**Background**

We sell guided trucks from a catalogue to small warehouses and factory stores that move pallets between a dock, a production line and a few racks. They have no automation staff. They need an autonomous pallet stacker: a forklift that finds its own way, lifts a pallet into a rack and sets it down. A person walking with it must also be able to drive it by hand. We expect to build 120 a year.

**Goals**

- Carry 1,200 kg with its centre 600 mm from the fork face.
- Set a pallet on a rack beam 2,500 mm high, lifting the full load there within 30 s.
- Travel at 5 km/h or more with the load low.
- Work an eight-hour shift on one 24 V battery charge. One person must be able to change the battery without a hoist.
- Stop for people in its way, and be fit for assessment to ISO 3691-4.
- Cost no more than €35,000 a truck to build, sensors included, with at most €50,000 of tooling.

**Constraints**

- Pallets are EN 13698-1, 800 x 1,200 mm, entered from the 800 mm end. Each end has two openings, 227.5 mm wide and 100 mm high, either side of a 145 mm middle block.
- The truck may be at most 950 mm wide and 2,400 mm long, forks and sensors included.
- With the forks down, it must pass a doorway 2,700 mm high.
- It may weigh at most 1,300 kg with its battery, because some customers have upper floors.
- Floors are dry indoor concrete, up to 3 mm out of plane under the truck's wheels and sloping up to 2% beside the racks.
- Pallets, racks and walls will be bumped. Side contact must stop the truck.

## Design

**Where the wheels can go**

The load sets the layout. With 1,200 kg at 600 mm, a counterbalanced truck has its front axle about 100 mm behind the fork face, so the load's moment is 1,200 x 0.7 = 840 kg·m. A body short enough for the length limit has its centre of mass about 0.5 m behind that axle. It would need 1,680 kg just to balance, and the limit is 1,300. Legs outside the pallet would carry the load, but an 800 mm pallet plus two legs and play passes 950 mm. So the legs lie under the forks and enter the pallet with them.

That stacks everything into a 100 mm opening. The legs are 50.8 mm thick and stand 30 mm off the floor. The lowered forks have their top at 90 mm, and their roof clears the legs by 4.4 mm. Each fork is an inverted channel of 4.76 mm S355, 190 mm wide and 55 mm deep, with a 19 x 41 mm bar inside each flank. Half the load gives 5.9 kN x 600 mm = 3.5 kN·m at the root. The section modulus there is about 30,000 mm³, so the stress is 118 MPa.

Legs and foot plate are flame-cut in one piece, which keeps welds away from the leg roots. I estimate up to 8.7 kN on one leg's rollers. At the root that gives 8.7 kN x 760 mm / 54,600 mm³ = 121 MPa, and the two cheeks carry about the same where they leave the leg. Each leg has two 85 mm rollers between a pair of rockers, so a floor joint doesn't load one alone.

At the other end, the drive wheel stands 228 mm left of the middle and a caster 265 mm right of it. The tall drive motor fills the left side, and the power pack sits above the caster. A rigid caster would make four hard points. On a twisted floor the drive wheel could then lose its load, and with it steering and braking. The caster is therefore sprung: 2 x 106 N/mm x 25 mm x 0.6 = 3.2 kN at the wheel, with 12 mm of upward travel for tyre wear and floor twist. I keep the travel short because the mast leans with it.

**High lift, low doorway**

A single-stage mast tall enough for the rack wouldn't pass the door. Two stages close to 1,774 mm and extend to 3,189 mm. Two rams push the inner mast up 1,415 mm, and two leaf chains double that at the forks, which reach 2,920 mm.

Payload and carriage weigh about 1,313 kg, so the chains carry 12.9 kN. The rams carry twice that plus the inner mast, about 27 kN. Two 32 mm rods at 200 bar give 32 kN. Fully out, a rod is free over 1,479 mm and buckles at 48 kN with pinned ends, against 13.6 kN on it. One central ram would have to stand behind the crossbars and lengthen the truck, so the pair stands outside the rails. The pump's 5.5 l/min over 1,608 mm² raises the rams at 57 mm/s and the forks at 114.

The rails are rolled mast channel with 69.2 mm rollers. On the carriage, the load's moment about the chains is 11.77 kN x 793 mm = 9.33 kN·m. Over a 400 mm roller base that is 11.7 kN a roller. In the last 220 mm of lift the top rollers leave the rails, the base falls to 265 mm and the force rises to 17.6 kN. On 31 mm of tread, contact pressure is then √(17,600 x 115,000 / (π x 31 x 34.6)) = 775 MPa. That is high for this steel and stays open. Either the laden forks must stop at 2,650 mm, which keeps the top rollers in the rails and a pallet 50 mm above the beam, or the rails need a harder steel. Rail wear at the 630 MPa lower down must be calculated too.

**A body folded round the battery**

A battery lying flat would use up the length. Mine stands across the truck, 200 mm thick, 660 long and 664 high, between bulkhead and mast wall. It rolls out to the left on six rollers. At 3% rolling resistance its 220 kg need about 65 N. A steel bar behind the hatch posts holds it in, so the thin door carries none of its weight.

The mast bolts to the front wall. About 9 kN·m over the 693 mm between bolt rows puts 13 kN on two M12 bolts. Keels under the battery and the side panels carry the moment to the bulkhead.

At 120 a year, the tooling limit decides how this is made. Castings would need patterns and machining fixtures, so the structure is mostly cut plate, welded together. Hood and console are vacuum-formed HDPE, each on one simple tool. Only the two halves of the tiller head are injection-moulded, in PA6-GF30, because they hold screw posts, board seats and the arm's socket. Its wings, grips and covers are sintered PA12 and need no tool.

**Driving, steering and stopping**

The bought drive unit has a 1.3 kW motor geared 24:1 to a 230 mm wheel. It gives 90 N·m, or 780 N at the floor. Rolling the laden truck at 2% resistance takes about 460 N. Up the 2% slope it takes 920 N, more than the lasting pull but within the peak. How long the motor can hold that without overheating has yet to be calculated. At 138 rpm it travels at 6 km/h. Peak pull is 2.0 kN. With the laden drive wheel at its lightest, about 4.5 kN, that needs a friction of 0.44.

For steering, a 300 W motor at 2,700 rpm gives 1.06 N·m. Through 40:1 and an 80:18 gear pair, at about 72% efficiency, 135 N·m reach the wheel. Scrubbing a 70 mm tyre under 6 kN takes about 0.6 x 6 kN x 70 mm / 4 = 63 N·m. The unit hangs in a slewing bearing, and its motor leads twist along the steering axis over ±90°.

A safety scanner looks out at the drive end, and contact edges line both flanks of the body near the floor. I leave out a second scanner at the forks, where a pallet would blind it. In return the truck exceeds 0.3 m/s only drive end first and with less than 500 mm of lift. The navigation laser stands on a fixed pole, its top at 2,400 mm, above the mast at travelling height and below the door.

For hand driving there is a tiller. In this mode a switch lets the truck drive only between 10° and 70° of tilt; with the tiller upright or flat, it brakes.

Low sensors plug into one junction box. A single harness climbs the mast in a duct to the control box. The carriage's cable runs over a chain pulley in its own groove.

**Building and servicing it**

Weldments are painted first, with the mast's bolting faces masked. Then come rollers, caster, controllers, drive unit and power pack. The outer mast is lowered onto two dowels, followed by rams, inner mast, carriage and chains. Control box, laser, console and tiller go on next. Hood, battery, bar, hatch and lid come last, because they come off for service.

**Against the brief**

- 1,200 kg at 600 mm: to be tested with a proof load. At 118 and 121 MPa the fork and leg roots stay well below the steel's yield of at least 335, but corners and welds see higher local stress. Their fatigue life needs its own calculation.
- Beam at 2,500 mm: met. A pallet's underside reaches 2,820 mm, or 2,550 if the laden forks must stop at 2,650.
- Lift within 30 s: 22 s calculated, to be tested laden.
- 5 km/h: 6 km/h calculated drive end first, to be tested. Fork end first it creeps.
- Eight hours: 258 Ah at 24 V, 80% used, allows 620 W on average. Laden travel at full speed takes 760 W at the wheel alone, so the shares of driving, lifting and waiting must be set against that. To be tested on a real route. Someone must plug in the charger.
- Battery change by one person: to be tested, with a changing trolley that isn't in the model yet.
- Pallet entry: the forks fit, with 10 mm above them and at least 15 mm beside them. Whether the truck steers itself within that is to be tested.
- Size: met, at 2,144 mm long (about 2,260 with the tiller down), 858 wide and 2,400 high with forks down, against 2,400, 950 and 2,700.
- Mass: the pieces add up to about 1,150 kg, above the 1,000 I had budgeted but inside the limit. To be weighed.
- Floor out of plane by 3 mm: met. If the floor under one leg's rollers is 3 mm off, the caster moves by 4 mm, and it has 6 mm down and 12 up. That leaves 8 mm up for tyre wear, and 2 mm down for the caster's own before it needs another shim.
- 2% slope: I estimate tipping at 6.5 to 7% with full load at full height. A rigid caster would give more, and this is the price of a loaded drive wheel. To be tested.
- Stopping for people: to be tested drive end first. Missed forks first, where no safety sensor looks and the truck only creeps. Before release, safety sensors must stop it for a person at that end too, laden or empty. Where they can sit so that no pallet blinds them is still to be worked out.
- Stopping at side contact: missed in part. The edges cover the body's flanks near the floor, not the legs, the forks, the load or a knock higher up. Before release, side contact at any of these must stop the truck too. How to sense it is still to be worked out: the edges stand out 34 mm, and a fork has as little as 15 mm beside it in the pallet. The model still lacks the sensors for this and for stopping forks first.
- ISO 3691-4: to be assessed once both of these gaps are closed.
- Cost and tooling: not costed, so neither limit is shown to be kept. Parts, labour and tools must be priced against €35,000 and €50,000. Cut plate, two forming tools, one small extrusion die, one pair of moulded shells and printed small parts are meant to keep both low.

design.py (build123d, millimetres) builds the pieces and their assembly, and ends with product, the parts list, where each made piece names the folder of its shop programs. Its other words: bodies: what moves as one, the first standing still; joins: how the copies of a body hold; joints: a tree, each at 0 in the pose drawn; stops: copies that meet at the end of a range; couples: gears, screws, belts and cables; rolls: how it runs on the floor; springs: their two ends; cables: drawn only; order: each copy with the way it comes from, and how far; show: about six seconds of the product at work; along: threaded on before the wire is fixed; carries: the load of its use; yearly: how many are made in a year; spec: the ratings, loads, sizes and flows of such a product; drives: what moves each axis; tools: tool points with their payload; unit: two parts of one bought reducer or screw. Part 1 of 6:

FILE: design.py
"""Driverless pallet stacker, 1200 kg. x runs from the fork face to the fork tips, z up from the floor."""
import functools
import math

from build123d import *


# ---------------------------------------------------------------- sizes
T2, T3, T5, T6, T8, T10 = 1.9, 3.04, 4.76, 6.35, 7.94, 9.53  # stock sheet and plate
T13, T16, T19, T25, T32, T38, T51 = 12.7, 15.88, 19.05, 25.4, 31.75, 38.1, 50.8
PITCH = {3: 0.5, 4: 0.7, 5: 0.8, 6: 1.0, 8: 1.25, 10: 1.5, 12: 1.75}
CLEAR = {3: 3.4, 4: 4.5, 5: 5.5, 6: 6.6, 8: 9.0, 10: 11.0, 12: 13.5}
CLINCH_HOLE = 6.4  # for a self-clinching nut M5
SIDES = (-1, 1)

# Chassis
GROUND, SILL, BODY_TOP = 30, 32, 902
BAY_Y = 374.5
PLATE_Y = BAY_Y + T8
PANEL_Y = PLATE_Y + T8
BULKHEAD_X, BULKHEAD_TOP = -536, 897
PANEL_LAP = -520  # where the side plates end under the battery's panels
FOOT_TOP, FOOT_FRONT = GROUND + T51, -60
FOOT_BACK, SEAM_X, FOOT_R = -262, (-330, -112), 16  # the ends of its seams to the panels, and the radius in its windows' front corners
KEEL_Y, RIB_Z, SEAM_GUSSET = 120, 797, (60, 120)
FLOOR_Z = 130
DECK_TOP = 893
SKIRT_TOP, SKIRT_FRONT, SKIRT_REAR, SKIRT_END, SKIRT_R = 258, -620, -909, 184, 101.6
SKIRT_Y = PLATE_Y + T13
VENT_X, VENT_PITCH, VENT_RISE, VENT_ROWS = -729, 28, 60, (692, 426)
EDGE_FROM, EDGE_TO, EDGE_Z, EDGE_H, EDGE_BACK = -815, -118, 48, 38, 3.5
EDGE_SCREWS_X = (-770, -650, -480, -170)
PACKER_FROM = -544
LID_PIVOT, LID_TOP, LID_OPEN = (-495, 886), 900, 107  # open, it leans past centre on the console

# Legs and load rollers
TRACK = 190  # legs and forks, from the middle
LEG_W, LEG_END = 127, 585
LEG_LAP, LEG_ROOT = 70, 10  # of the cheeks on a leg, and the radius at its root
NOSE_TIP, NOSE_BEND, NOSE_Z = 828, 56, (32, 73)
NOSE_SEAM = 746  # a welded seam
BOGIE_X, BOGIE_HALF, ROLLER_D, ROLLER_W = 700, 56, 85, 80
ROCKER_Y, ROCKER_END, CHEEK_FOOT = 43.5, 18, 15
BOGIE_PIN_D, AXLE_END_D, LOCK_L = 19.97, 15.97, 10  # slip fits, each locked by set screws M5
CLIP_Y, CLIP_T, CLIP_GROOVE = 41.3, 1.5, 15  # DIN 6799 on the bogie pin

# Drive, steering and caster
DRIVE = (-715, 228)
WHEEL_D, WHEEL_W = 230, 70
SHELF_Z = 345
SHELF_TOP = SHELF_Z + T19
MODULE, RING_TEETH, PINION_TEETH, BACKLASH = 3, 80, 18, 0.15
GEAR_CENTRES = MODULE * (RING_TEETH + PINION_TEETH) / 2
RING_Z, RING_T, PINION_T = 290, 21, 24
MOTOR_PCD, SLEW_PCD, SHELF_BORE = 164, 226, 200
STEER_ANGLE, SENSOR_ANGLE = 270, 225
STEER_PILOT, STEER_PCD, SENSOR_PILOT, SENSOR_PCD = 50, 88, 36, 62
LAY_Y, HELICAL, BEVEL = 62, 24 / 7, 7
MOTOR_TOP, TERMINAL_TOP, BRAKE_H = 600, 585, 48
BRAKE_TOP = MOTOR_TOP + BRAKE_H
TACHO_H, TACHO_PCD, TACHO_SET_Z, TACHO_FLAT = 30, 68, 35, 5.5
LEAD_IN, TOOTH_LEAD = 1, 2
CASTER, CASTER_D, CASTER_TRAIL, CASTER_TOP, CASTER_HOLES = (-715, -265), 140, 30, 200, 110
CASTER_ARM, CASTER_TRAVEL = 100, (-6, 12)  # from the sprung arm's pivot to its wheel, and how far that sinks and rises
CASTER_SWING = [math.degrees(math.asin(z / CASTER_ARM)) for z in CASTER_TRAVEL]
CASTER_GAP, CASTER_CHEEK, CASTER_PIN, CASTER_EYE = 56, 10, 20, 36
COIL_BORE, COIL_D, COIL_FREE, COIL_FITTED = 25, 50, 115, 90  # the caster's two die springs, ISO 10243 blue
COIL_X, COIL_Y, COIL_NUT_Z = -60, 65, -16  # from the arm's pivot
COIL_STUD, COIL_NUT_H = 12, 16
CASTER_SHIMS = 4  # they set the springs' fitted length on a level floor, and with it the load left on the drive wheel
CASTER_SEAT = CASTER_TOP + CASTER_SHIMS * T2

# Mast
MAST_X, RAIL_W, RAIL_H, RAIL_WALL = -160, 101.6, 53.975, 15.875
RAIL_TOP, OUTER_Y, RAIL_STEP = 1774, 300, 57
INNER_Y = OUTER_Y - RAIL_STEP
CHEEK_Y = INNER_Y - RAIL_STEP
RAIL_LENGTH = RAIL_TOP - SILL
RAIL_BACK = MAST_X - RAIL_W / 2
BLOCK_T, BLOCK_W, BLOCK_H, CROSSBAR_T = 28.575, 41.275, 101.6, 15.875
BLOCK_Y = OUTER_Y - BLOCK_W / 2
BLOCK_Z = (FOOT_TOP, 825, 1440, 1636)
BLOCK_HOLES = (25, 76)
MAST_DOWEL, DOWEL_OUT, DOWEL_IN = 12, 12, 18
MAST_SLEEVE = 20  # under the head of each mast bolt, for a length that keeps its preload
RAMP_L, RAMP_DEPTH = 18, 1.5  # at the top of each track, where the top rollers leave and come back
WALL_X = RAIL_BACK - BLOCK_T
WALL_BACK = WALL_X - T10
STROKE, RISE = 1415, 125  # of the rams; the forks go twice as far
LIFT = 2 * RISE
GUIDE_Z, GUIDE_D, GUIDE_W = (68, 333, 468), 69.2, 34  # in the last 220 of the lift the middle rollers take over from the top ones
STUB_SPIGOT, STUB_COLLAR, GUIDE_BORE, GUIDE_HUB = 25, 4, 35, 27
PAD_D, PAD_T, PAD_WEAR, PAD_SHIM = 44, 8.3, 3.5, 1.5
PAD_Z = STUB_COLLAR + GUIDE_HUB + PAD_SHIM
RAM, RAM_D, BARREL_D, BARREL_TOP, PORT_Z = (-173, 328), 32, 50, 1678, 165
BARREL_SINK, BARREL_Z = 27, FOOT_TOP + T16
OIL_WAY, FLUTE_D, FLUTES, FOOT_GROOVE = 7, 6, 4, 3  # from the port into the barrel, and under and past the ram's collar
CLAMP_Z, CLAMP_OUT = 1472, 361
CROWN_Z = RAIL_TOP - T32  # underside of the top plate, mast closed
CROWN_GUSSET_Z = 1640
PULLEY_X, CHAIN_Y, PULLEY_Z, CHAIN_R = -243, 136, 1680, 50
CHAIN_D = 15  # the height of a BL534's link plates; ISO 4347 asks a path of 15.34
PULLEY_HALF, BRACKET_GAP, KEEPER = 25, 27.5, 19.5
PULLEY_PLAY = 1.5  # along the pin, between the welded brackets
PULLEY_BEARING, LEAD_GROOVE = 17, 18.5  # the width of a 6305, and the cable's groove inboard of the chain's
ANCHOR_Z, HITCH_Z = 1490, 128
ANCHOR_THREAD, CLEVIS_Z = (-38, 32), (34, 66)  # the thread above the nut takes up the chain's wear
INNER_BARS_Z, CATCH_Y, CATCH_SPACER = (175, 900, 1574), 60, 3
INNER_BAR_HALF = INNER_Y - 8
GUARD_Z, GUARD_TOP, GUARD_ROW, GUARD_PITCH, GUARD_SLOT = 906, 1470, 119, 16, 8
GUARD_SCREWS = [(s * 225, z) for s in SIDES for z in (917, 1456)]
POST_X = -122  # 18 ahead of the top plate, which leans 7 forward under load
POST_Z, POST_BOLTS, POLE_W, POLE_Z, POLE_TOP = 1580, [(-118, z) for z in (1596, 1756)], 31.75, 1812, 2240  # top
POLE_BOLTS, POST_TOP, POST_HOLE, POLE_R = (1990, 2025, 2060, 2095), 2110, 8.2, 2
POLE_Y = -(OUTER_Y + T13 + POLE_W / 2)
LASER, LASER_PCD = (-88, -344), 80  # 20 clear of the top plate and of the hoop
SHIELD_X, SHIELD_Z, SHIELD_H, SHIELD_SCREWS = -231, (1370, 1636), 22, [(-201, z) for z in (1417, 1616)]
EYE_X, EYE_Z = -128, (205, 240)
CREEP_LIFT, SWITCH_GAP = 500, 3  # above this lift the inner rail has left the mast switch
MAST_SWITCH, MAST_SWITCH_Z, MAST_SWITCH_HOLES = (16, 84, 26), SILL + CREEP_LIFT / 2, (12, 36)  # holes: from the rail's back

# Carriage, lowered. The forks enter an EN 13698 pallet: 90 high, 570 across
FORK_L, FORK_W, FORK_H, FORK_TOP = 1150, 190, 55, 90
FORK_SEAM, FORK_TIP_W, FORK_BELLY = 830, 84, 912
WINDOW_X, WINDOW_L, WINDOW_W = 705, 243, 90
FORK_BEND, FORK_RELIEF = 8.5, 15  # inside radius, 1.8 times the plate
FORK_BAR, FORK_RIB_X = (19.05, 41.275), 834
BEAM_TOP, BEAM_LOW, PALLET_EYE_Z = 165, 14, 125
BEAM_T = T51
HOOP_X, HOOP_W, HOOP_Y, HOOP_R, HOOP_TOP = -45, 38, 290, 76.5, 542
HOOP_HOLES = (236, 436)
CHEEK_FRONT, CHEEK_LOW = -32, FOOT_TOP + 5
CHEEK_IN, CARRIAGE_BACK = CHEEK_Y - T19, MAST_X - 46
GUSSET_BACK, GUSSET_TOP = -128, 290

# Covers
HOOD_RIM, HOOD_TOP, HOOD_LEAN, HOOD_Y, HOOD_DRAFT = -722, 897, 4, 373.5, 3
HOOD_WALL, HOOD_H, HOOD_SCREW, HOOD_SCREWS_Z = 4, 666, 29, (667, 327)
BUFFERS = [(-814, s * 280) for s in SIDES]
HOOD_TOP_SCREWS = [(-815, s * 42) for s in SIDES]
CONSOLE_WALL, CONSOLE_WING, CONSOLE_HUMP, CONSOLE_TRAY = 3, 42, 75, 20
CONSOLE_EDGE = [(-784, -112), (-716, -HOOD_Y), (-514, -HOOD_Y)]
CONSOLE_SCREWS = [(x, s * 358) for x in (-690, -560) for s in SIDES]
CONSOLE_SLOPE, CONSOLE_DIAL = 40, (-74, 38, 27)  # the run of its back; y, height and radius of the round hollow there
CONSOLE_FALL = 0.18  # of its two ribs
DISCONNECT, KEY = (-598, -250), (-672, -106)

# Tiller, about its pivot
PIVOT = (-668, 0, 1049)
ARM_D, ARM_W, ARM_WALL, ARM_CORNER, ARM_BORE = 41.275, 44.45, 3.175, 6, 22.5
ARM_TAIL, ARM_LOW, ARM_LEAN, ARM_BEND, ARM_R, ARM_HIGH = 25, 93, 12, 16, 200, 105
ARM_BOLTS, BOLT_SEAT = (64, 86), 25.7
TILT, STOP_ALONG, STOP_D, STOP_L, PEG_ALONG = 80, 36, 12, 116, 38
ROD_D = STOP_D + 0.04  # pressed into the yoke; the pivot covers shut the rods in
YOKE_Y, YOKE_BASE, YOKE_PCD, HUB_D = 50, -67, 38, 22.225
YOKE_OUT = YOKE_Y + T6
DRIVE_ZONE, CAM_R, SWITCH_R, SWITCH_ANGLE, SWITCH_Y = (10, 70), 37.5, 30, -35, 30  # outside this tilt the truck brakes
ARM_WAY = 14  # where the cable leaves the arm
POD_R, POD_Y, COVER_WALL, MOULD_DRAFT = 62, 62, 3, 2
COLUMN_Z, COLUMN_TOP, COLUMN_PCD, COLUMN_PILOT, SWIVEL_STOP_R, COLLAR_H = 880, 968, 94, 60, 32, 13
NOSE, NOSE_R, HEAD_Y, HEAD_WALL = (-102, 363), 48, 46, 3.5  # upright, the wings swivel under the control box
SEAT_Y, WING_Y, WING_SEAT = HEAD_Y + 1, HEAD_Y + 2, HEAD_Y + 17
GRIP_ROOT, GRIP_SPAN, GRIP_ANGLE, GRIP_D = (-79, 335), 90, -32, 28
BUTTON_ANGLE, BELLY_R, BELLY_CUT = 130, 63, 22
BELLY_TRAVEL, BELLY_STUD = 3, 18
KEYPAD_SINK, KEYPAD_DRAFT = 0.8, 0.5  # the flat on the head's back that the keypad sticks to
HEAD_SCREWS = [(-112, 307), (-2, 318), (-44, 366)]
HEAD_BOARD, HEAD_BOARD_SIZE, HEAD_BOARD_HOLES = (-42, 326), (56, 44), (48, 36)
THROTTLE_SCREWS = [(NOSE[0], NOSE[1] + s * 27) for s in SIDES]
THROTTLE_Y, HEAD_BOARD_Y, BOARD_T = 32, 27, 1.6

# Control box
BOX_FRONT, BOX_BACK, BOX_Y, BOX_Z, BOX_TOP = -616, -360, 300, 1463, 1886
BOX_IN = BOX_Y - T3
EAR = [(-366, BOX_Z), (-343, 1447), (-313, 1391), (-243, 1391)]
STEP_Z = 1740
LAMP_X, LAMP_Z, LAMP_HOLES, STOP_Z = -271, (1660, 1536), 86, 1431
BOX_BOLTS_Z = (BLOCK_Z[2] + BLOCK_HOLES[1], *(BLOCK_Z[3] + h for h in BLOCK_HOLES))
DOOR_Z, DOOR_OPEN, DOOR_HINGES = 1483, 255, (1570, 1779)  # the door ends 20 above the floor of the box, to swing clear over the tiller
DOOR_LOCK = (255, 1610)
MODE_SWITCH, RESET = (-540, 1560), (-540, 1620)  # on the left cheek
HINGE_L, HINGE_R, HINGE_LEAF, HINGE_W, HINGE_HOLES = 38, 5.5, 5, 25, (17, 11)
LOCK_GRIP, LOCK_REACH, LOCK_EDGE = T3 + T8, 32, 20
SCREEN, SCREEN_SIZE, SCREEN_HOLES = (-116, 1641), (182, 128), (166, 112)
RED_PANEL, RED_SIZE, RED_T = (102, 1703), 248, 2
BEACON_X, PLINTH_H, BEACON_PCD, ANTENNA, SOUNDER = -522, 34, 124, (-392, -150), (-480, 0)
COMPUTER, COMPUTER_HOLES, DIN_Z, DIN_SCREWS = (-125, 1785), (200, 100), 1590, (-215, 215)
BOARD, BOARD_SIZE, BOARD_HOLES = (130, 1785), (110, 80), (100, 70)
BACK_GLANDS = [(-235, 1557), (CHAIN_Y - LEAD_GROOVE, 1528), (228, 1626)]  # laser, harness
BOARD_SOCKETS = {"supply": (-22, 32), "bus": (-47, 0), **{name: (15 * k - 37.5, -32) for k, name in enumerate(("amber right", "red right", "sounder", "beacon", "red left", "amber left"))}}
HEAD_SOCKETS = {"truck": (0, -16), "throttle": (-9, 16), "keys": (9, 16)}  # the leads end in JST plugs XHP-4, XHP-5 and PHR-4, no two alike

# Scanner
SCANNER_X, SCANNER_PLATE_X = -938, SKIRT_REAR + T13
SCANNER_BOLTS = [(s * 200, z) for s in SIDES for z in (110, 212)]
SCANNER_SCREWS = [(s * 36, z) for s in SIDES for z in (122, 172)]
VISOR_Y = 60
VISOR = [(SCANNER_PLATE_X, 236), (-950, 236), (-994, 196), (-994, 150)]

# Power electrics and hydraulics
PLATE_X = BULKHEAD_X - T10
PLATE_SCREWS = [(y, z) for y in (-145, 305) for z in (485, 855)]
PLATE, PLATE_SIZE, PLATE_RIM = (80, 670), (480, 400), 40  # the bulkhead is open behind it, but for that rim and a bar across
UNITS = {  # on the controller plate: middle (y, z), size (y, z, depth), screw
    "Drive controller": ((205, 765), (200, 150, 62), 6),
    "Steering controller": ((0, 540), (150, 120, 50), 5),
    "Fuse holder": ((-100, 650), (120, 40, 60), 5),
    "Main contactor": ((4, 650), (86, 64, 60), 5),
    "Drive contactor": ((92, 650), (86, 64, 60), 5),
    "Steering fuse": ((-70, 720), (80, 30, 60), 5),
    "Safety relay": ((20, 790), (150, 70, 34), 5),
    "Horn": ((128, 520), (90, 24, 40), 5),
    "Junction box": ((246, 558), (136, 116, 54), 5),
}
JUNCTION_SOCKETS, SIDE_SOCKETS = [(u, depth) for depth in (17, 41) for u in (-26, 0, 26)], [(26, 20), (0, 44)]  # M12: above and below, and on its right
PACK, PACK_Z, PACK_H, PACK_W = (-620, -265), 560, 50, 132
PACK_SCREWS = [(a * 57, b * 57) for a in SIDES for b in SIDES]
PACK_BOLTS = [(PACK[1] + s * 41, PACK_Z + 25) for s in SIDES]
BATTERY_X, BATTERY_Y, BATTERY, BATTERY_PLAY = (BULKHEAD_X + T8 + WALL_BACK) / 2, 4, (200, 660, 664), 2
GUIDE_REACH = WALL_BACK - BATTERY_X - BATTERY[0] / 2 - BATTERY_PLAY
BED_Y, BED_D, BED_W, BED_AXLE, BED_SCREW = [128 * k - 295 for k in range(6)], 32, 150, 12, 92  # the rollers under the battery
BATTERY_Z = FLOOR_Z + (BED_AXLE + BED_D) / 2
HATCH_W, HATCH_TOP, HATCH_R, HATCH_LAP, HATCH_OPEN = 220, 876, (30, 70), 16, 165  # the battery rolls out to the left, its plug laid on top
HATCH_EDGE, HATCH_HINGES, HATCH_LOCK = BATTERY_X - HATCH_W / 2 - HATCH_LAP, (230, 700), (BATTERY_X + HATCH_W / 2 - LOCK_EDGE, 500)
BATTERY_GUIDES_Z, BATTERY_STOP_Z, BATTERY_STOP = (180, 700), 400, (140, 18)
BAR_PIVOT, BAR_L, BAR_Y, BAR_SHOULDER = (-266, BATTERY_STOP_Z), 247, PLATE_Y - 1.6, 12  # the bar that shuts the battery in
BAR_OPEN = 90 + math.degrees(math.asin((WALL_BACK - BAR_PIVOT[0] - T13 / 2) / BAR_L))  # raised, it leans past centre on the wall
BAR_PEG, BAR_SWITCH = (BAR_PIVOT[0] - BAR_L + 5, BATTERY_STOP_Z - T13 / 2 - 4), (352, BATTERY_STOP_Z)
PLUG, PLUG_T, PLUG_LEADS = (-90, 860), 33, 15  # where plug and socket meet, on the front wall
TEE_Z, TEE_HALF, TEE_TOP, TEE_BOTTOM, TEE_BORE, PORT_DEPTH = 300, 36, 22, -28, 8.5, 11
HOSE_X, HOSE_D, HOSE_R, PORT_FACE, ELBOW_LEG = WALL_BACK - T25 / 2, 11, 75, 22, 24  # EN 857 1SC DN6
PLUG_SCREWS = [(PLUG[0] - y, PLUG[1]) for y in (30, 62)]
TEE_SCREWS = [(s * 10, TEE_Z - 19) for s in SIDES]
ENCODER, ENCODER_SIZE, WIRE_X = (-108, -70), (84, 70, 96), -76
DUCT_X, DUCT_W, DUCT_WALL, DUCT_R, DUCT_Z = -215, 25.4, 1.6, 3, (950, 1340)
DUCT_Y = OUTER_Y + DUCT_W / 2
PLUS, MINUS, HARNESS, HOSE, LOW_WAY = (-250, 842), (-182, 842), (345, 613), (-355, 454), (ENCODER[1], 102)  # y and z of the runs, well clear of the crane hooks
EYE_WAYS = (360, 330)
SMALL_WAY, MIDDLE_WAY, LARGE_WAY, PLUG_WAY = 20, 25, 40, 16  # holes for grommets; an M12 plug passes the smallest bore
SHELF_WAY, SWITCH_WAY, EDGE_WAY, SCANNER_WAY = (LARGE_WAY, (-572, LOW_WAY[0])), (SMALL_WAY, (-606, 335)), (-560, EDGE_Z), (0, 147)
WALL_LOW_WAYS, BULKHEAD_LOW_WAYS = ([(y, LOW_WAY[1], SMALL_WAY) for y in (-eye, LOW_WAY[0], eye)] for eye in EYE_WAYS)  # y, z, diameter
BULKHEAD_WAYS = [*((*way, MIDDLE_WAY) for way in (PLUS, MINUS, HARNESS, HOSE)), *BULKHEAD_LOW_WAYS]
WALL_WAYS = [(DUCT_Y, HATCH_TOP, MIDDLE_WAY), *WALL_LOW_WAYS]

ADD, CUT, KEEP = Mode.ADD, Mode.SUBTRACT, Mode.INTERSECT


# ---------------------------------------------------------------- sketches and features
def polar(r, angle, at=(0, 0)):
    return at[0] + r * math.cos(math.radians(angle)), at[1] + r * math.sin(math.radians(angle))


def circle_of(pcd, count, start=0, at=(0, 0)):
    return [polar(pcd / 2, start + 360 * k / count, at) for k in range(count)]


def corners_of(size, at=(0, 0), r=None):
    return [(at[0] + a * size[0] / 2, at[1] + b * size[1] / 2, *([r] if r else [])) for a, b in ((-1, -1), (1, -1), (1, 1), (-1, 1))]


def mirrored(half, axis=1):
    """A whole outline from the corners of one half; axis is the coordinate that changes sign."""
    return half + [tuple(-v if k == axis else v for k, v in enumerate(c)) for c in half[::-1]]


def outline(corners, plane=Plane.XY):
    """A sketch from corners (u, v) or (u, v, radius)."""
    points, stations = [Vector(c[0], c[1]) for c in corners], []
    for k, (corner, p) in enumerate(zip(corners, points)):
        if len(corner) < 3 or not corner[2]:
            stations.append((p, None, p))
            continue
        a, b = (points[k - 1] - p).normalized(), (points[(k + 1) % len(points)] - p).normalized()
        half, r = math.acos(a.dot(b)) / 2, corner[2]
        stations.append((p + a * (r / math.tan(half)), p + (a + b).normalized() * (r / math.sin(half) - r), p + b * (r / math.tan(half))))
    edges = []
    for (start, middle, end), (following, _, _) in zip(stations, stations[1:] + stations[:1]):
        if middle is not None:
            edges.append(Edge.make_three_point_arc(start, middle, end))
        if (following - end).length > 1e-6:
            edges.append(Edge.make_line(end, following))
    return plane * Face(Wire(edges))


def inset(corners, t, closed=True):
    """The corners moved t to the left of their run (inward, if they go anticlockwise), radii following."""
    points, out = [Vector(c[0], c[1]) for c in corners], []
    for k, (corner, p) in enumerate(zip(corners, points)):
        a, b = (p - points[k - 1]).normalized(), (points[(k + 1) % len(points)] - p).normalized()
        if not closed:
            a, b = (b, b) if k == 0 else (a, a) if k == len(points) - 1 else (a, b)
        q = p + Vector(-a.Y - b.Y, a.X + b.X) * (t / (1 + a.dot(b)))
        out.append((q.X, q.Y, *([corner[2] - t * math.copysign(1, a.cross(b).Z)] if len(corner) > 2 else [])))
    return out


def folded(line, t):
    """The section of a bent sheet: line is its right-hand skin, with that skin's radii."""
    return line + inset(line, t, closed=False)[::-1]


def prism(corners, z0, z1, plane=Plane.XY, mode=ADD):
    extrude(outline(corners, plane.offset(z0)), z1 - z0, dir=plane.z_dir, mode=mode)


def block(x0, x1, y0, y1, z0, z1, r=None, mode=ADD):
    prism(corners_of((x1 - x0, y1 - y0), ((x0 + x1) / 2, (y0 + y1) / 2), r), z0, z1, mode=mode)


def disc(d, z0, z1, at=((0, 0),), plane=Plane.XY, mode=ADD):
    extrude([plane.offset(z0) * Pos(*p) * Face(Wire.make_circle(d / 2)) for p in at], z1 - z0, dir=plane.z_dir, mode=mode)


def hole(d, z0, z1, at=((0, 0),), plane=Plane.XY):
    disc(d, z0, z1, at, plane, CUT)


def turn(profile, plane=Plane.XY, mode=ADD):
    """Revolves corners (radius, z) about the plane's normal."""
    revolve(outline(profile, Plane(plane.origin, plane.x_dir, -plane.y_dir)), Axis(plane.origin, plane.z_dir), mode=mode)


def tapped(d, depth, at, plane):
    """Blind threads that go in from the plane, drilled three pitches deeper."""
    core, floor = round(d - PITCH[d] + 0.01, 1) / 2, depth + 3 * PITCH[d]
    for p in at:
        turn([(0, 0), (0, -floor - 0.6 * core), (core, -floor), (core, -depth), (d / 2, -depth), (d / 2, 0)], plane.shift_origin(plane.from_local_coords(p)), CUT)


def slot(a, b, w):
    """Corners of a round-ended slot from a to b."""
    p, q = Vector(*a), Vector(*b)
    along = (q - p).normalized() * (w / 2)
    aside = Vector(-along.Y, along.X)
    return [(v.X, v.Y, w / 2) for v in (p - along - aside, q + along - aside, q + along + aside, p - along + aside)]


def cut_out(outlines, z0, z1, plane=Plane.XY):
    extrude([outline(c, plane.offset(z0)) for c in outlines], z1 - z0, dir=plane.z_dir, mode=CUT)


def hexagon(across_flats, at=(0, 0)):
    return circle_of(across_flats / math.cos(math.pi / 6), 6, at=at)


def sleeve(bore, outside, z0, z1, edge=0.3):
    """The section of a chamfered ring."""
    a, b = bore / 2, outside / 2
    return [(a + edge, z0), (b - edge, z0), (b, z0 + edge), (b, z1 - edge), (b - edge, z1), (a + edge, z1), (a, z1 - edge), (a, z0 + edge)]


def collar(bore, outside, high, edge=0.3):
    """The section of a ring that is parted from the bar."""
    return [(bore / 2, 0), (outside / 2, 0), *sleeve(bore, outside, 0, high, edge)[3:7]]


def shaft(d, z0, z1, edge=1):
    return [(0, z0), (d / 2 - edge, z0), (d / 2, z0 + edge), (d / 2, z1 - edge), (d / 2 - edge, z1), (0, z1)]


def teeth(count):
    """An involute spur gear of 20 degrees, a tooth on the x axis."""
    pitch = MODULE * count / 2
    base, root, tip = pitch * math.cos(math.radians(20)), pitch - 1.25 * MODULE, pitch + MODULE
    involute = lambda r: math.sqrt(max((r / base) ** 2 - 1, 0)) - math.acos(min(base / r, 1))
    half = lambda r: math.degrees((math.pi * MODULE / 2 - BACKLASH) / 2 / pitch + involute(pitch) - involute(r))
    low, edges = max(base, root + 1), []
    radii = [low + (tip - low) * k / 4 for k in range(5)]
    foot, blend = half(low) + math.degrees((1 if low == base else 0.65) / root), [(root + 0.8, half(low) + math.degrees(0.2 / root))] * (low == base)
    flank = [(root, foot), *blend, *((r, half(r)) for r in radii)]
    for k in range(count):
        at = lambda r, angle: Vector(*polar(r, 360 * k / count + angle))
        edges += [Edge.make_spline([at(r, -angle) for r, angle in flank]),
                  Edge.make_line(at(tip, -half(tip)), at(tip, half(tip))),
                  Edge.make_spline([at(r, angle) for r, angle in flank[::-1]]),
                  Edge.make_line(at(root, foot), at(root, 360 / count - foot))]
    return Face(Wire(edges))


def turned(profile):
    with BuildPart() as part:
        turn(profile)
    return part.part


def plate(corners, t, holes=()):
    """A flat piece on z = 0; holes: (diameter, places)."""
    with BuildPart() as part:
        prism(corners, 0, t)
        for d, at in holes:
            hole(d, 0, t, at)
    return part.part


def facing(point, out, x_dir=None):
    return Plane(point, x_dir=x_dir, z_dir=out)


def lengthwise(y, t):
    """Stands a plate drawn in (x, z) between y and t further from the middle."""
    return Plane.XZ.offset(-y - t * (y > 0)).location


def across(x):
    """Stands a plate drawn in (y, z) at x, its thickness toward the forks."""
    return Plane.YZ.offset(x).location


# ---------------------------------------------------------------- chassis
ENCODER_SCREWS = [(ENCODER[0], ENCODER[1] + s * (ENCODER_SIZE[1] / 2 + 10)) for s in SIDES]
MAST_DOWELS = [(WALL_X + BLOCK_T / 2, s * BLOCK_Y) for s in SIDES]
RAMS = [(RAM[0], s * RAM[1]) for s in SIDES]


def make_foot_plate():
    """Both legs and the plate that ties them to mast and body, in one piece; rails and carriage dip into its windows"""
    outer, inner, lap = -TRACK - LEG_W / 2, -TRACK + LEG_W / 2, LEG_END - LEG_LAP
    leg = [(FOOT_FRONT, outer, LEG_ROOT), (lap, outer), (lap, outer + T10), (LEG_END, outer + T10), (LEG_END, inner - T10), (lap, inner - T10), (lap, inner), (FOOT_FRONT, inner, LEG_ROOT)]
    back, front = RAIL_BACK - 3, RAIL_BACK + RAIL_W + 3
    window = [(back, CHEEK_IN - 14, 14), (front, CHEEK_IN - 14, 14), (front, OUTER_Y + 17, FOOT_R), (MAST_X, OUTER_Y + 3, 40), (back, OUTER_Y + 3, 6)]
    with BuildPart() as part:
        prism(mirrored([(FOOT_BACK, -280, 20), (SEAM_X[0], -362), *((x, -PLATE_Y) for x in SEAM_X), (FOOT_FRONT, -325), *leg]), 0, T51)
        cut_out([[(x, s * y, r) for x, y, r in window[::s]] for s in SIDES], 0, T51)
        for p in RAMS:
            turn([(0, 0), (BARREL_SINK / 2, 0), (CLEAR[12] / 2, (BARREL_SINK - CLEAR[12]) / 2), (CLEAR[12] / 2, T51), (0, T51)], Plane((*p, 0)), CUT)
        hole(MAST_DOWEL, 0, T51, MAST_DOWELS)
        tapped(6, 14, ENCODER_SCREWS, Plane.XY.offset(T51))
    return part.part


def make_keel():
    """Leads the load's moment from foot plate and wall under the battery to the bulkhead"""
    back, top = BULKHEAD_X + T8, FLOOR_Z - T6
    return plate([(WALL_BACK, FOOT_TOP + 7), (WALL_BACK, top), (back, top), (back, FOOT_TOP), (-340, SILL, 60), (FOOT_BACK, SILL), (FOOT_BACK, FOOT_TOP), (WALL_BACK - 7, FOOT_TOP)], T19)


def make_seam_gusset():
    """Fills the corner at the front end of a panel's seam to the foot plate; the seam runs up to it"""
    w, h = SEAM_GUSSET
    return plate([(0, 0), (w, 0), (w, 8), (8, h), (0, h)], T13)


def make_leg_cheek():
    """Lies in a rebate of the leg, and carries the bogie pin beside the rollers; drawn about that pin on the floor."""
    end, seam = LEG_END - BOGIE_X, NOSE_SEAM - BOGIE_X
    with BuildPart() as part:
        prism([(end - LEG_LAP, GROUND), (end + 20, GROUND, 30), (-35, CHEEK_FOOT, 60), (20, CHEEK_FOOT, 30), (seam, NOSE_Z[0]), (seam, NOSE_Z[1]), (end + 20, FOOT_TOP), (end - LEG_LAP, FOOT_TOP)], 0, T10)
        hole(20, 0, T10, [(0, ROLLER_D / 2)])
        hole(5, 0, ROLLER_D / 2, plane=facing((0, 0, T10 / 2), (0, 1, 0)))
    return part.part


def make_leg_nose():
    with BuildPart() as part:
        prism(folded([(NOSE_SEAM, -LEG_W / 2), (NOSE_TIP, -LEG_W / 2, NOSE_BEND), (NOSE_TIP, LEG_W / 2, NOSE_BEND), (NOSE_SEAM, LEG_W / 2)], T10), *NOSE_Z)
    return part.part


def hood_screw_x(z):
    return HOOD_RIM - (HOOD_TOP - z) * math.tan(math.radians(HOOD_LEAN)) - HOOD_SCREW


def make_side_plate():
    toe = SKIRT_REAR + SKIRT_R + T13
    with BuildPart() as part:
        prism([(toe, SILL), (PANEL_LAP, SILL), (PANEL_LAP, BODY_TOP), (-742, BODY_TOP, 14), (-800, 268, 8), (toe, SKIRT_TOP)], 0, T8)
        hole(46, 0, T8, [(hood_screw_x(z) - 6, z) for z in HOOD_SCREWS_Z])
        hole(22, 0, T8, [(-703, 815), (-664, 854), (-626, 815)])
        hole(SMALL_WAY, 0, T8, [EDGE_WAY])
        vents = []
        for z in VENT_ROWS:
            last, short = VENT_X + 4 * VENT_PITCH, VENT_RISE - VENT_PITCH
            vents += [slot((VENT_X + k * VENT_PITCH, z), (VENT_X + k * VENT_PITCH + VENT_RISE, z + VENT_RISE), 8) for k in range(4)]
            vents += [slot((VENT_X, z + VENT_PITCH), (VENT_X + short, z + VENT_RISE), 8), slot((last, z), (last + short, z + short), 8)]
        cut_out(vents + [slot((-578, 822), (-578, 834), 31)], 0, T8)  # the oval takes a crane hook
    return part.part


HAND_HOLE = [(-447, 767, 13), (-323, 823, 13), (-447, 823, 13)]
PACKER_SCREWS = [(x, EDGE_Z) for x in EDGE_SCREWS_X[2:]]


def make_battery_side(opening, screws):
    with BuildPart() as part:
        prism([(PACKER_FROM, SILL), (-118, SILL, 20), (-97, 105, 90), (-187, BODY_TOP, 78), (PACKER_FROM, BODY_TOP, 18)], 0, T8)
        cut_out([opening], 0, T8)
        for d, at in ((8, [LID_PIVOT]), (11, [(-232, 753)]), (5, PACKER_SCREWS), *screws):
            hole(d, 0, T8, at)
    return part.part


def make_battery_panel():
    return make_battery_side(HAND_HOLE, [])


def hinge_holes(axis, heights, way):
    """The screws of the leaves that run from a hinge line in that direction."""
    return [(axis + way * HINGE_HOLES[0], z + s * HINGE_HOLES[1]) for z in heights for s in SIDES]


HATCH = [(BATTERY_X + s * HATCH_W / 2, z, r) for z, r, way in zip((FLOOR_Z, HATCH_TOP), HATCH_R, (1, -1)) for s in SIDES[::way]]


def make_battery_frame():
    """The left side, with the hatch through which the battery rolls onto a changing trolley"""
    return make_battery_side(HATCH, [(4, hinge_holes(HATCH_EDGE, HATCH_HINGES, -1)), (8, [BAR_PIVOT, BAR_PEG])])


def make_battery_door():
    """Covers the hatch; the battery doesn't bear on it"""
    with BuildPart() as part:
        prism(inset(HATCH, -HATCH_LAP), 0, T3)
        cut_out([HAND_HOLE, slot(BAR_PIVOT, (WALL_BACK, BAR_PIVOT[1]), 19)], 0, T3)
        hole(4, 0, T3, hinge_holes(HATCH_EDGE, HATCH_HINGES, 1))
        hole(22.4, 0, T3, [HATCH_LOCK])
    return part.part


def make_skirt(side):
    with BuildPart() as part:
        prism(folded([(SKIRT_REAR, -SKIRT_END), (SKIRT_REAR, -SKIRT_Y, SKIRT_R + T13), (SKIRT_FRONT, -SKIRT_Y)], T13), SILL, SKIRT_TOP)
        hole(CLEAR[6], SKIRT_REAR, SKIRT_REAR + T13, SCANNER_BOLTS[:2], Plane.YZ)
        hole(5, PLATE_Y, SKIRT_Y, [(x, EDGE_Z) for x in EDGE_SCREWS_X[:2]], Plane.XZ)
        if side > 0:
            mirror(about=Plane.XZ, mode=Mode.REPLACE)
    return part.part


def make_skirt_right():
    return make_skirt(-1)


def make_skirt_left():
    return make_skirt(1)


def make_edge_packer():
    """Brings the battery panel out to the skirt's face"""
    return plate(corners_of((EDGE_TO - 8 - PACKER_FROM, 26), ((EDGE_TO - 8 + PACKER_FROM) / 2, EDGE_Z)), T5, [(CLEAR[5], PACKER_SCREWS)])


def make_bulkhead():
    (w, h), bar = (size - 2 * PLATE_RIM for size in PLATE_SIZE), BATTERY_GUIDES_Z[1] + T6 / 2
    windows = [corners_of((w, z1 - z0), (PLATE[0], (z0 + z1) / 2), 30) for z0, z1 in ((PLATE[1] - h / 2, bar - PLATE_RIM / 2), (bar + PLATE_RIM / 2, PLATE[1] + h / 2))]
    with BuildPart() as part:
        prism(mirrored([(BAY_Y, SILL), (BAY_Y, BULKHEAD_TOP)], 0), 0, T8)
        cut_out(windows, 0, T8)
        for d, at in ((8, PLATE_SCREWS), (CLEAR[10], PACK_BOLTS), (18.5, [BAR_SWITCH]), *((d, [(y, z)]) for y, z, d in BULKHEAD_WAYS)):
            hole(d, 0, T8, at)
    return part.part


MAST_BOLTS = [(s * BLOCK_Y, z) for s in SIDES for z in (BLOCK_Z[0] + BLOCK_HOLES[1], BLOCK_Z[1] + BLOCK_HOLES[0])]


def make_front_wall():
    """Left bare where the mast's blocks and the sleeves of their bolts bear."""
    return plate(mirrored([(PLATE_Y, FOOT_TOP), (PLATE_Y, LID_TOP - T3)], 0), T10,
                 [(CLEAR[12], MAST_BOLTS), (6, TEE_SCREWS + PLUG_SCREWS), (30, [(y, PORT_Z) for _, y in RAMS]), *((d, [(y, z)]) for y, z, d in WALL_WAYS)])


def make_wall_rib():
    """Takes the pull of the upper mast bolts to both panels, and guides the battery's top"""
    return plate([(0, PLATE_Y - 7), (-7, PLATE_Y), (-28, PLATE_Y), (-GUIDE_REACH, 300, 30), (-GUIDE_REACH, -PLATE_Y), (-7, -PLATE_Y), (0, 7 - PLATE_Y)], T13)


BED_SCREWS = [(BATTERY_X + s * BED_SCREW, y) for y in BED_Y for s in SIDES]


def make_battery_floor():
    """The rollers' axles lie on it, and the rollers dip into its windows"""
    with BuildPart() as part:
        prism(mirrored([(BULKHEAD_X + T8, -BAY_Y), (PANEL_LAP + 8, -BAY_Y), (PANEL_LAP + 16, -PLATE_Y), (WALL_BACK, -PLATE_Y)]), 0, T6)
        cut_out([corners_of((BED_W + 6, BED_D + 4), (BATTERY_X, y), 3) for y in BED_Y], 0, T6)
        hole(5, 0, T6, BED_SCREWS)
    return part.part


def make_bed_axle():
    """Along x, with flat ends for its screws"""
    with BuildPart() as part:
        disc(BED_AXLE, -BED_W / 2 - 1, BED_W / 2 + 1, plane=Plane.YZ)
        disc(BED_D - 8, 10 - BED_W / 2, BED_W / 2 - 10, plane=Plane.YZ)
        for s in SIDES:
            block(*sorted((s * (BED_W / 2 + 1), s * (BED_SCREW + 8))), -BED_AXLE / 2, BED_AXLE / 2, -BED_AXLE / 2, BED_AXLE / 2)
        hole(CLEAR[5], -BED_AXLE, BED_AXLE, [(s * BED_SCREW, 0) for s in SIDES])
    return part.part


def make_bed_roller():
    return turned(mirrored([(BED_D / 2 - 3.9, BED_W / 2 - 9.9), (BED_AXLE / 2 + 0.03, BED_W / 2 - 9.9), (BED_AXLE / 2 + 0.03, BED_W / 2), (BED_D / 2, BED_W / 2, 2)]))


def make_battery_guide():
    """Stands out from bulkhead or wall, with a lead-in at the hatch"""
    return plate([(0, -250), (GUIDE_REACH, -250, 3), (GUIDE_REACH, 210, 30), (GUIDE_REACH - 12, 250, 3), (0, 250)], T6)


def make_battery_stop():
    """Stands on its legs on the right panel, and reaches to the battery's end"""
    half, reach = BATTERY_STOP[0] / 2, PLATE_Y + BATTERY_Y - BATTERY[1] / 2 - BATTERY_PLAY
    with BuildPart() as part:
        prism(folded([(half, 0), (half, reach, 6.5 + T5), (-half, reach, 6.5 + T5), (-half, 0)], T5), -BATTERY_STOP[1] / 2, BATTERY_STOP[1] / 2)
    return part.part


def make_battery_bar():
    """About its pivot. It falls behind both posts of the hatch, which take the battery's push; its free end faces the bar switch"""
    reach = BATTERY_Y + BATTERY[1] / 2 + BATTERY_PLAY - BAR_Y
    with BuildPart() as part:
        prism([(9, 0), (-BAR_L, 0), (-BAR_L, reach, 3), (-185, reach, 6), (-165, -27, 10), (-80, -27, 10), (-60, reach, 6), (-35, reach, 6), (-12, -27, 10), (9, -27, 3)], 0, T13)
        tapped(6, 14, [(0, 0)], facing((0, 0, T13 / 2), (0, 1, 0)))
    return part.part

def make_bar_screw():
    """ISO 7379; z = 0 is its shoulder, which seats on the bar"""
    with BuildPart() as part:
        turn([(0, -11), (3, -11), (3, 0), (3.98, 0), (3.98, BAR_SHOULDER), (6.5, BAR_SHOULDER), (6.5, BAR_SHOULDER + 5), (6, BAR_SHOULDER + 5.5), (0, BAR_SHOULDER + 5.5)])
        prism(hexagon(4), BAR_SHOULDER + 2, BAR_SHOULDER + 5.5, mode=CUT)
    return part.part


def make_bar_switch():
    """z = 0 is its sensing face"""
    return turned([(0, -60), (7, -60), (7, -50), (9, -50), (9, 0), (0, 0)])


STEER_AT, SENSOR_AT = polar(GEAR_CENTRES, STEER_ANGLE, DRIVE), polar(GEAR_CENTRES, SENSOR_ANGLE, DRIVE)
SLEW_BOLTS, MOTOR_BOLTS = circle_of(SLEW_PCD, 8, 22.5), circle_of(MOTOR_PCD, 6)
STEER_SCREWS, SENSOR_SCREWS = circle_of(STEER_PCD, 4, 45), circle_of(SENSOR_PCD, 2, SENSOR_ANGLE + 90)
SHELF_SEATS = [(SHELF_BORE, DRIVE), (STEER_PILOT, STEER_AT), (SENSOR_PILOT, SENSOR_AT)]


def moved(points, by):
    return [(p[0] + by[0], p[1] + by[1]) for p in points]


def make_drive_shelf():
    half = [(BULKHEAD_X, -BAY_Y), (-740, -BAY_Y), (-756, -356), (-866, -356, 80)]
    with BuildPart() as part:
        prism(mirrored(half), 0, T19)
        for d, at in SHELF_SEATS + [SHELF_WAY, SWITCH_WAY]:
            hole(d, 0, T19, [at])
        hole(CLEAR[8], 0, T19, moved(SLEW_BOLTS, DRIVE))
        hole(6, 0, T19, moved(STEER_SCREWS, STEER_AT) + moved(SENSOR_SCREWS, SENSOR_AT))
        for d, at in SHELF_SEATS[1:]:
            turn([(0, T19 - LEAD_IN), (d / 2, T19 - LEAD_IN), (d / 2 + LEAD_IN, T19), (0, T19)], Plane((*at, 0)), CUT)
    return part.part


CASTER_BOLTS = corners_of((CASTER_HOLES, CASTER_HOLES))


def make_caster_bracket():
    high = SHELF_Z - CASTER_SEAT
    with BuildPart() as part:
        prism(folded([(-100, high), (-100, 0, 16.5 + T13), (100, 0, 16.5 + T13), (100, high)], T13), -72, 72, Plane.XZ)
        hole(10, 0, T13, CASTER_BOLTS)
    return part.part


def make_caster_shim():
    return plate(corners_of((140, 140), r=10), T2, [(CLEAR[10], CASTER_BOLTS)])


COLUMN_SCREWS = circle_of(COLUMN_PCD, 4, 45)
TILLER_SENSOR_SCREWS = circle_of(80, 2, 90)
DISCONNECT_SCREWS = [(DISCONNECT[0], DISCONNECT[1] + s * 36) for s in SIDES]


def make_deck():
    half = [(BULKHEAD_X, -BAY_Y), (-712, -BAY_Y), (-716, -358), (-770, -358), (-838, -330, 20)]
    return plate(mirrored(half), T6, [(COLUMN_PILOT + 0.5, [PIVOT[:2]]), (48, [DISCONNECT]), (MIDDLE_WAY, [KEY]), (CLEAR[6], DISCONNECT_SCREWS),
                                      (6, moved(COLUMN_SCREWS, PIVOT) + HOOD_TOP_SCREWS + BUFFERS), (5, CONSOLE_SCREWS + moved(TILLER_SENSOR_SCREWS, PIVOT))])


SLOPE = math.tan(math.radians(HOOD_DRAFT))
LUG_Y = HOOD_Y - HOOD_WALL - HOOD_SCREW * SLOPE


def make_cover_lug():
    """About the screw's seat under the hood's wall, y outward"""
    with BuildPart() as part:
        prism([(-11, -14), (62, -14), (62, BAY_Y - LUG_Y), (38, BAY_Y - LUG_Y), (35, 35 * SLOPE), (-11, -11 * SLOPE)], -T16 / 2, T16 / 2)
        hole(8, -20, 2, plane=facing((0, 0, 0), (-SLOPE, 1, 0)))
    return part.part


def make_battery_lid():
    back, front, y = -510, WALL_X - 6, PLATE_Y - 9
    with BuildPart() as part:
        prism(folded([(y, LID_TOP - 27), (y, LID_TOP, 3.2 + T3), (-y, LID_TOP, 3.2 + T3), (-y, LID_TOP - 27)], T3), back, front, Plane.YZ)
        for s in SIDES:
            block(WALL_BACK - 6, front, s * y - 12, s * y + 12, LID_TOP - 30, LID_TOP, mode=CUT)
        hole(8.3, -PLATE_Y, PLATE_Y, [LID_PIVOT], Plane.XZ)
        cut_out([corners_of((24, 110), (-284, s * 265), 6) for s in SIDES], LID_TOP - T3, LID_TOP)  # finger slots
    return part.part


LID_SPACER = collar(8.4, 15, 8.5)


def make_lid_spacer():
    return turned(LID_SPACER)


EDGE_SECTION = mirrored([(0, -EDGE_H / 2), (10, -EDGE_H / 2), (10, -11), (8, -11), (8, -17), (EDGE_BACK, -17)])


def make_edge_rail():
    """An aluminium C section that holds the rubber edge by its foot."""
    with BuildPart() as part:
        prism(EDGE_SECTION, 0, EDGE_TO - EDGE_FROM)
        for x in EDGE_SCREWS_X:
            turn([(0, 0), (CLEAR[5] / 2, 0), (CLEAR[5] / 2, EDGE_BACK - 2.85), (5.6, EDGE_BACK), (0, EDGE_BACK)], facing((0, 0, x - EDGE_FROM), (1, 0, 0)), CUT)
        hole(PLUG_WAY, 0, EDGE_BACK, [(0, EDGE_WAY[0] - EDGE_FROM)], Plane.YZ)
    return part.part


def make_contact_edge():
    """Its barbed foot is rolled in between the rail's lips."""
    with BuildPart() as part:
        prism(mirrored([(4, -10.4), (7.2, -12.6), (8, -12.6), (8, -11.3), (10, -11.3), (10, -18), (34, -18, 9)]), 0, EDGE_TO - EDGE_FROM)
    return part.part


# ---------------------------------------------------------------- load rollers, inside
AXLES = [(s * BOGIE_HALF, 0) for s in SIDES]
ROLLER_AXLE = mirrored([(0, ROCKER_Y + T10), (AXLE_END_D / 2 - 1, ROCKER_Y + T10), (AXLE_END_D / 2, ROCKER_Y + T10 - 1), (AXLE_END_D / 2, ROCKER_Y), (9.49, ROCKER_Y), (9.99, ROCKER_Y - 0.5)])
BOGIE_PIN = mirrored([(0, 1.5 - LEG_W / 2), (BOGIE_PIN_D / 2 - 1, 1.5 - LEG_W / 2), (BOGIE_PIN_D / 2, 2.5 - LEG_W / 2),
                      *((d / 2, -CLIP_Y - y) for d, y in ((BOGIE_PIN_D, CLIP_T + 0.05), (CLIP_GROOVE, CLIP_T + 0.05), (CLIP_GROOVE, 0), (BOGIE_PIN_D, 0)))])
ROLLER_SPACER = collar(20.2, 28, ROCKER_Y - ROLLER_W / 2 - 0.05)


def make_rocker():
    with BuildPart() as part:
        prism(corners_of((2 * (BOGIE_HALF + ROCKER_END), 40), r=16), 0, T10)
        hole(16, 0, T10, AXLES)
        hole(23, 0, T10)
        for s in SIDES:
            hole(5, 0, ROCKER_END, plane=facing((s * BOGIE_HALF, 0, T10 / 2), (s, 0, 0)))
    return part.part


def make_roller_axle():
    return turned(ROLLER_AXLE)


def make_bogie_pin():
    return turned(BOGIE_PIN)


def make_bogie_clip():
    """Open toward -y."""
    with BuildPart() as part:
        disc(29, 0, CLIP_T)
        hole(CLIP_GROOVE, 0, CLIP_T)
        prism(mirrored([(6.8, 0), (6.8, -5), (10.5, -15)], 0), 0, CLIP_T, mode=CUT)
    return part.part


def make_roller_spacer():
    return turned(ROLLER_SPACER)


def make_load_roller():
    r, w = ROLLER_D / 2, ROLLER_W / 2
    return turned(mirrored([(20.5, w - 14), (23.49, w - 14), (23.49, w), (r, w, 4)]))


# ---------------------------------------------------------------- drive, steering and caster, about their axes on the floor
AXLE_Z = WHEEL_D / 2
AXLE = facing((0, 0, AXLE_Z), (0, 1, 0), (1, 0, 0))
LAY = Plane((0, LAY_Y, 0))
SLEW_Z = RING_Z + RING_T
WHEEL_STUDS = circle_of(80, 5, 90)
BRAKE_SCREWS = circle_of(112, 3, 30)
RING_BORE, RING_DOWEL = 140, polar(MOTOR_PCD / 2, 30)
TACHO_SCREWS = circle_of(TACHO_PCD, 2, 90)


def make_gearbox_case():
    with BuildPart() as part:
        turn([(0, 238), (116, 238, 8), (116, 282), (112, 282), (112, RING_Z), (69.98, RING_Z), (69.98, SLEW_Z + 5 - LEAD_IN), (69.98 - LEAD_IN, SLEW_Z + 5), (0, SLEW_Z + 5)])
        prism([(-74, 74, 73), (-74, -135), (74, -135), (74, 74, 73)], 42, 104, AXLE)
        turn([(0, 38), (40, 38), (40, 104), (30, 108), (0, 108)], AXLE)
        hole(45.1, 38, 100, plane=AXLE)
        hole(128, 75, 92, plane=AXLE)
        hole(27, 140, 270, plane=LAY)
        hole(99, 244, 266, plane=LAY)
        hole(30, 240, SLEW_Z + 5)
        hole(8, RING_Z - 18, RING_Z, MOTOR_BOLTS)
        hole(8, RING_Z - 10, RING_Z, [RING_DOWEL])
    return part.part


def make_gearbox_input():
    """Helical pinion with a socket for the motor's keyed shaft."""
    with BuildPart() as part:
        turn([(0, 240), (14.95, 240), (14.95, 244), (13.8, 244), (13.8, 266), (14.95, 266), (14.95, SLEW_Z + 5), (9.5, SLEW_Z + 5), (9.5, 275), (0, 275)])
        block(0, 12.3, -3, 3, 275, SLEW_Z + 5, mode=CUT)
    return part.part


def make_lay_shaft():
    return turned([(0, 140), (9, 140), (12, 172), (13.45, 178), (13.45, 245), (47.8, 245), (47.8, 265), (13.45, 265), (13.45, 270), (0, 270)])


def make_wheel_shaft():
    """Bevel wheel, shaft and wheel flange with five studs, along z."""
    with BuildPart() as part:
        turn([(0, 4), (24.95, 4), (24.95, 18), (54, 18), (54, 30), (22.5, 34), (22.5, 75.1), (62, 75.1), (62, 91.9), (22.5, 91.9), (22.5, 99), (0, 99)])
        disc(12, -10, 18, WHEEL_STUDS)
    return part.part


def make_wheel_hub():
    with BuildPart() as part:
        turn([(25, 6), (72, 6, 6), (78, -WHEEL_W / 2), (90, -WHEEL_W / 2), (90, WHEEL_W / 2), (78, WHEEL_W / 2), (74, 18, 4), (25, 18)])
        hole(12.5, 0, 20, WHEEL_STUDS)
    return part.part


def make_drive_tyre():
    return turned(mirrored([(90, WHEEL_W / 2), (WHEEL_D / 2, WHEEL_W / 2, 6)]))


def gear_blank(count, bore, width, lead, stock=0):
    """The section of a gear before it is hobbed: its bore has lead-ins, and the tips of its teeth one of `lead` on top. stock: left in the bore for the grinder."""
    tip, mouth, deep = MODULE * (count + 2) / 2, bore / 2 + LEAD_IN, LEAD_IN + stock
    return [(mouth, 0), (tip, 0), *([(tip, width - lead), (tip - lead, width)] if lead else [(tip, width)]), (mouth, width), (mouth - deep, width - deep), (mouth - deep, deep)]


def make_ring_gear():
    with BuildPart() as part:
        extrude(teeth(RING_TEETH), RING_T, dir=(0, 0, 1))
        turn(gear_blank(RING_TEETH, RING_BORE, RING_T, 0), mode=KEEP)
        hole(CLEAR[8], 0, RING_T, MOTOR_BOLTS)
        hole(8.1, 0, RING_T, [RING_DOWEL])
    return part.part


def make_slew_inner():
    with BuildPart() as part:
        turn([(70, SLEW_Z), (95, SLEW_Z), (95, 324), (99, 324), (99, 336), (95, 336), (95, SHELF_Z), (70, SHELF_Z)])
        hole(CLEAR[8], SLEW_Z, SHELF_Z, MOTOR_BOLTS)
    return part.part


def make_slew_outer():
    pilot = SHELF_BORE / 2 - 0.03
    with BuildPart() as part:
        turn([(95.5, 316), (125, 316), (125, SHELF_Z), (pilot, SHELF_Z), (pilot, SHELF_Z + 3), (pilot - 1, SHELF_Z + 4), (95.5, SHELF_Z + 4),
              (95.5, 336.03), (99.03, 336.03), (99.03, 323.97), (95.5, 323.97)])
        hole(8, 316, SHELF_Z, SLEW_BOLTS)
    return part.part


def make_traction_motor():
    with BuildPart() as part:
        turn([(12.53, SHELF_Z - 5), (69.97, SHELF_Z - 5), (69.97, SHELF_Z), (92, SHELF_Z), (92, SHELF_Z + 12), (70, SHELF_Z + 12), (70, MOTOR_TOP, 4), (12.53, MOTOR_TOP),
              (12.53, 570), (42.5, 570), (42.5, 380), (12.53, 380)])
        block(-29, 29, -88, -62, 520, TERMINAL_TOP, 4)  # terminal board
        hole(CLEAR[8], SHELF_Z, SHELF_Z + 12, MOTOR_BOLTS)
        hole(5, MOTOR_TOP - 14, MOTOR_TOP, BRAKE_SCREWS)
    return part.part


def make_traction_rotor():
    with BuildPart() as part:
        turn([(0, 278), (9.49, 278), (9.49, SLEW_Z + 5), (12.5, SLEW_Z + 5), (12.5, 380.1), (42, 380.1), (42, 569.9), (12.5, 569.9), (12.5, MOTOR_TOP), (0, MOTOR_TOP)])
        block(0, 12, -2.99, 2.99, 282, SLEW_Z + 5)
        prism(hexagon(19), MOTOR_TOP, MOTOR_TOP + 16)
        turn(shaft(11.98, MOTOR_TOP, BRAKE_TOP + TACHO_SET_Z + 5))  # on through the brake, for the speed encoder
        block(-7, -TACHO_FLAT, -7, 7, BRAKE_TOP + TACHO_H, BRAKE_TOP + TACHO_SET_Z + 5, mode=CUT)
    return part.part


def make_brake():
    with BuildPart() as part:
        turn([(14, 0), (64, 0), (64, BRAKE_H, 3), (14, BRAKE_H), (14, 13.2), (48, 13.2), (48, 4.8), (14, 4.8)])
        hole(CLEAR[5], 0, BRAKE_H, BRAKE_SCREWS)
        hole(4, BRAKE_H - 10, BRAKE_H, TACHO_SCREWS)
    return part.part
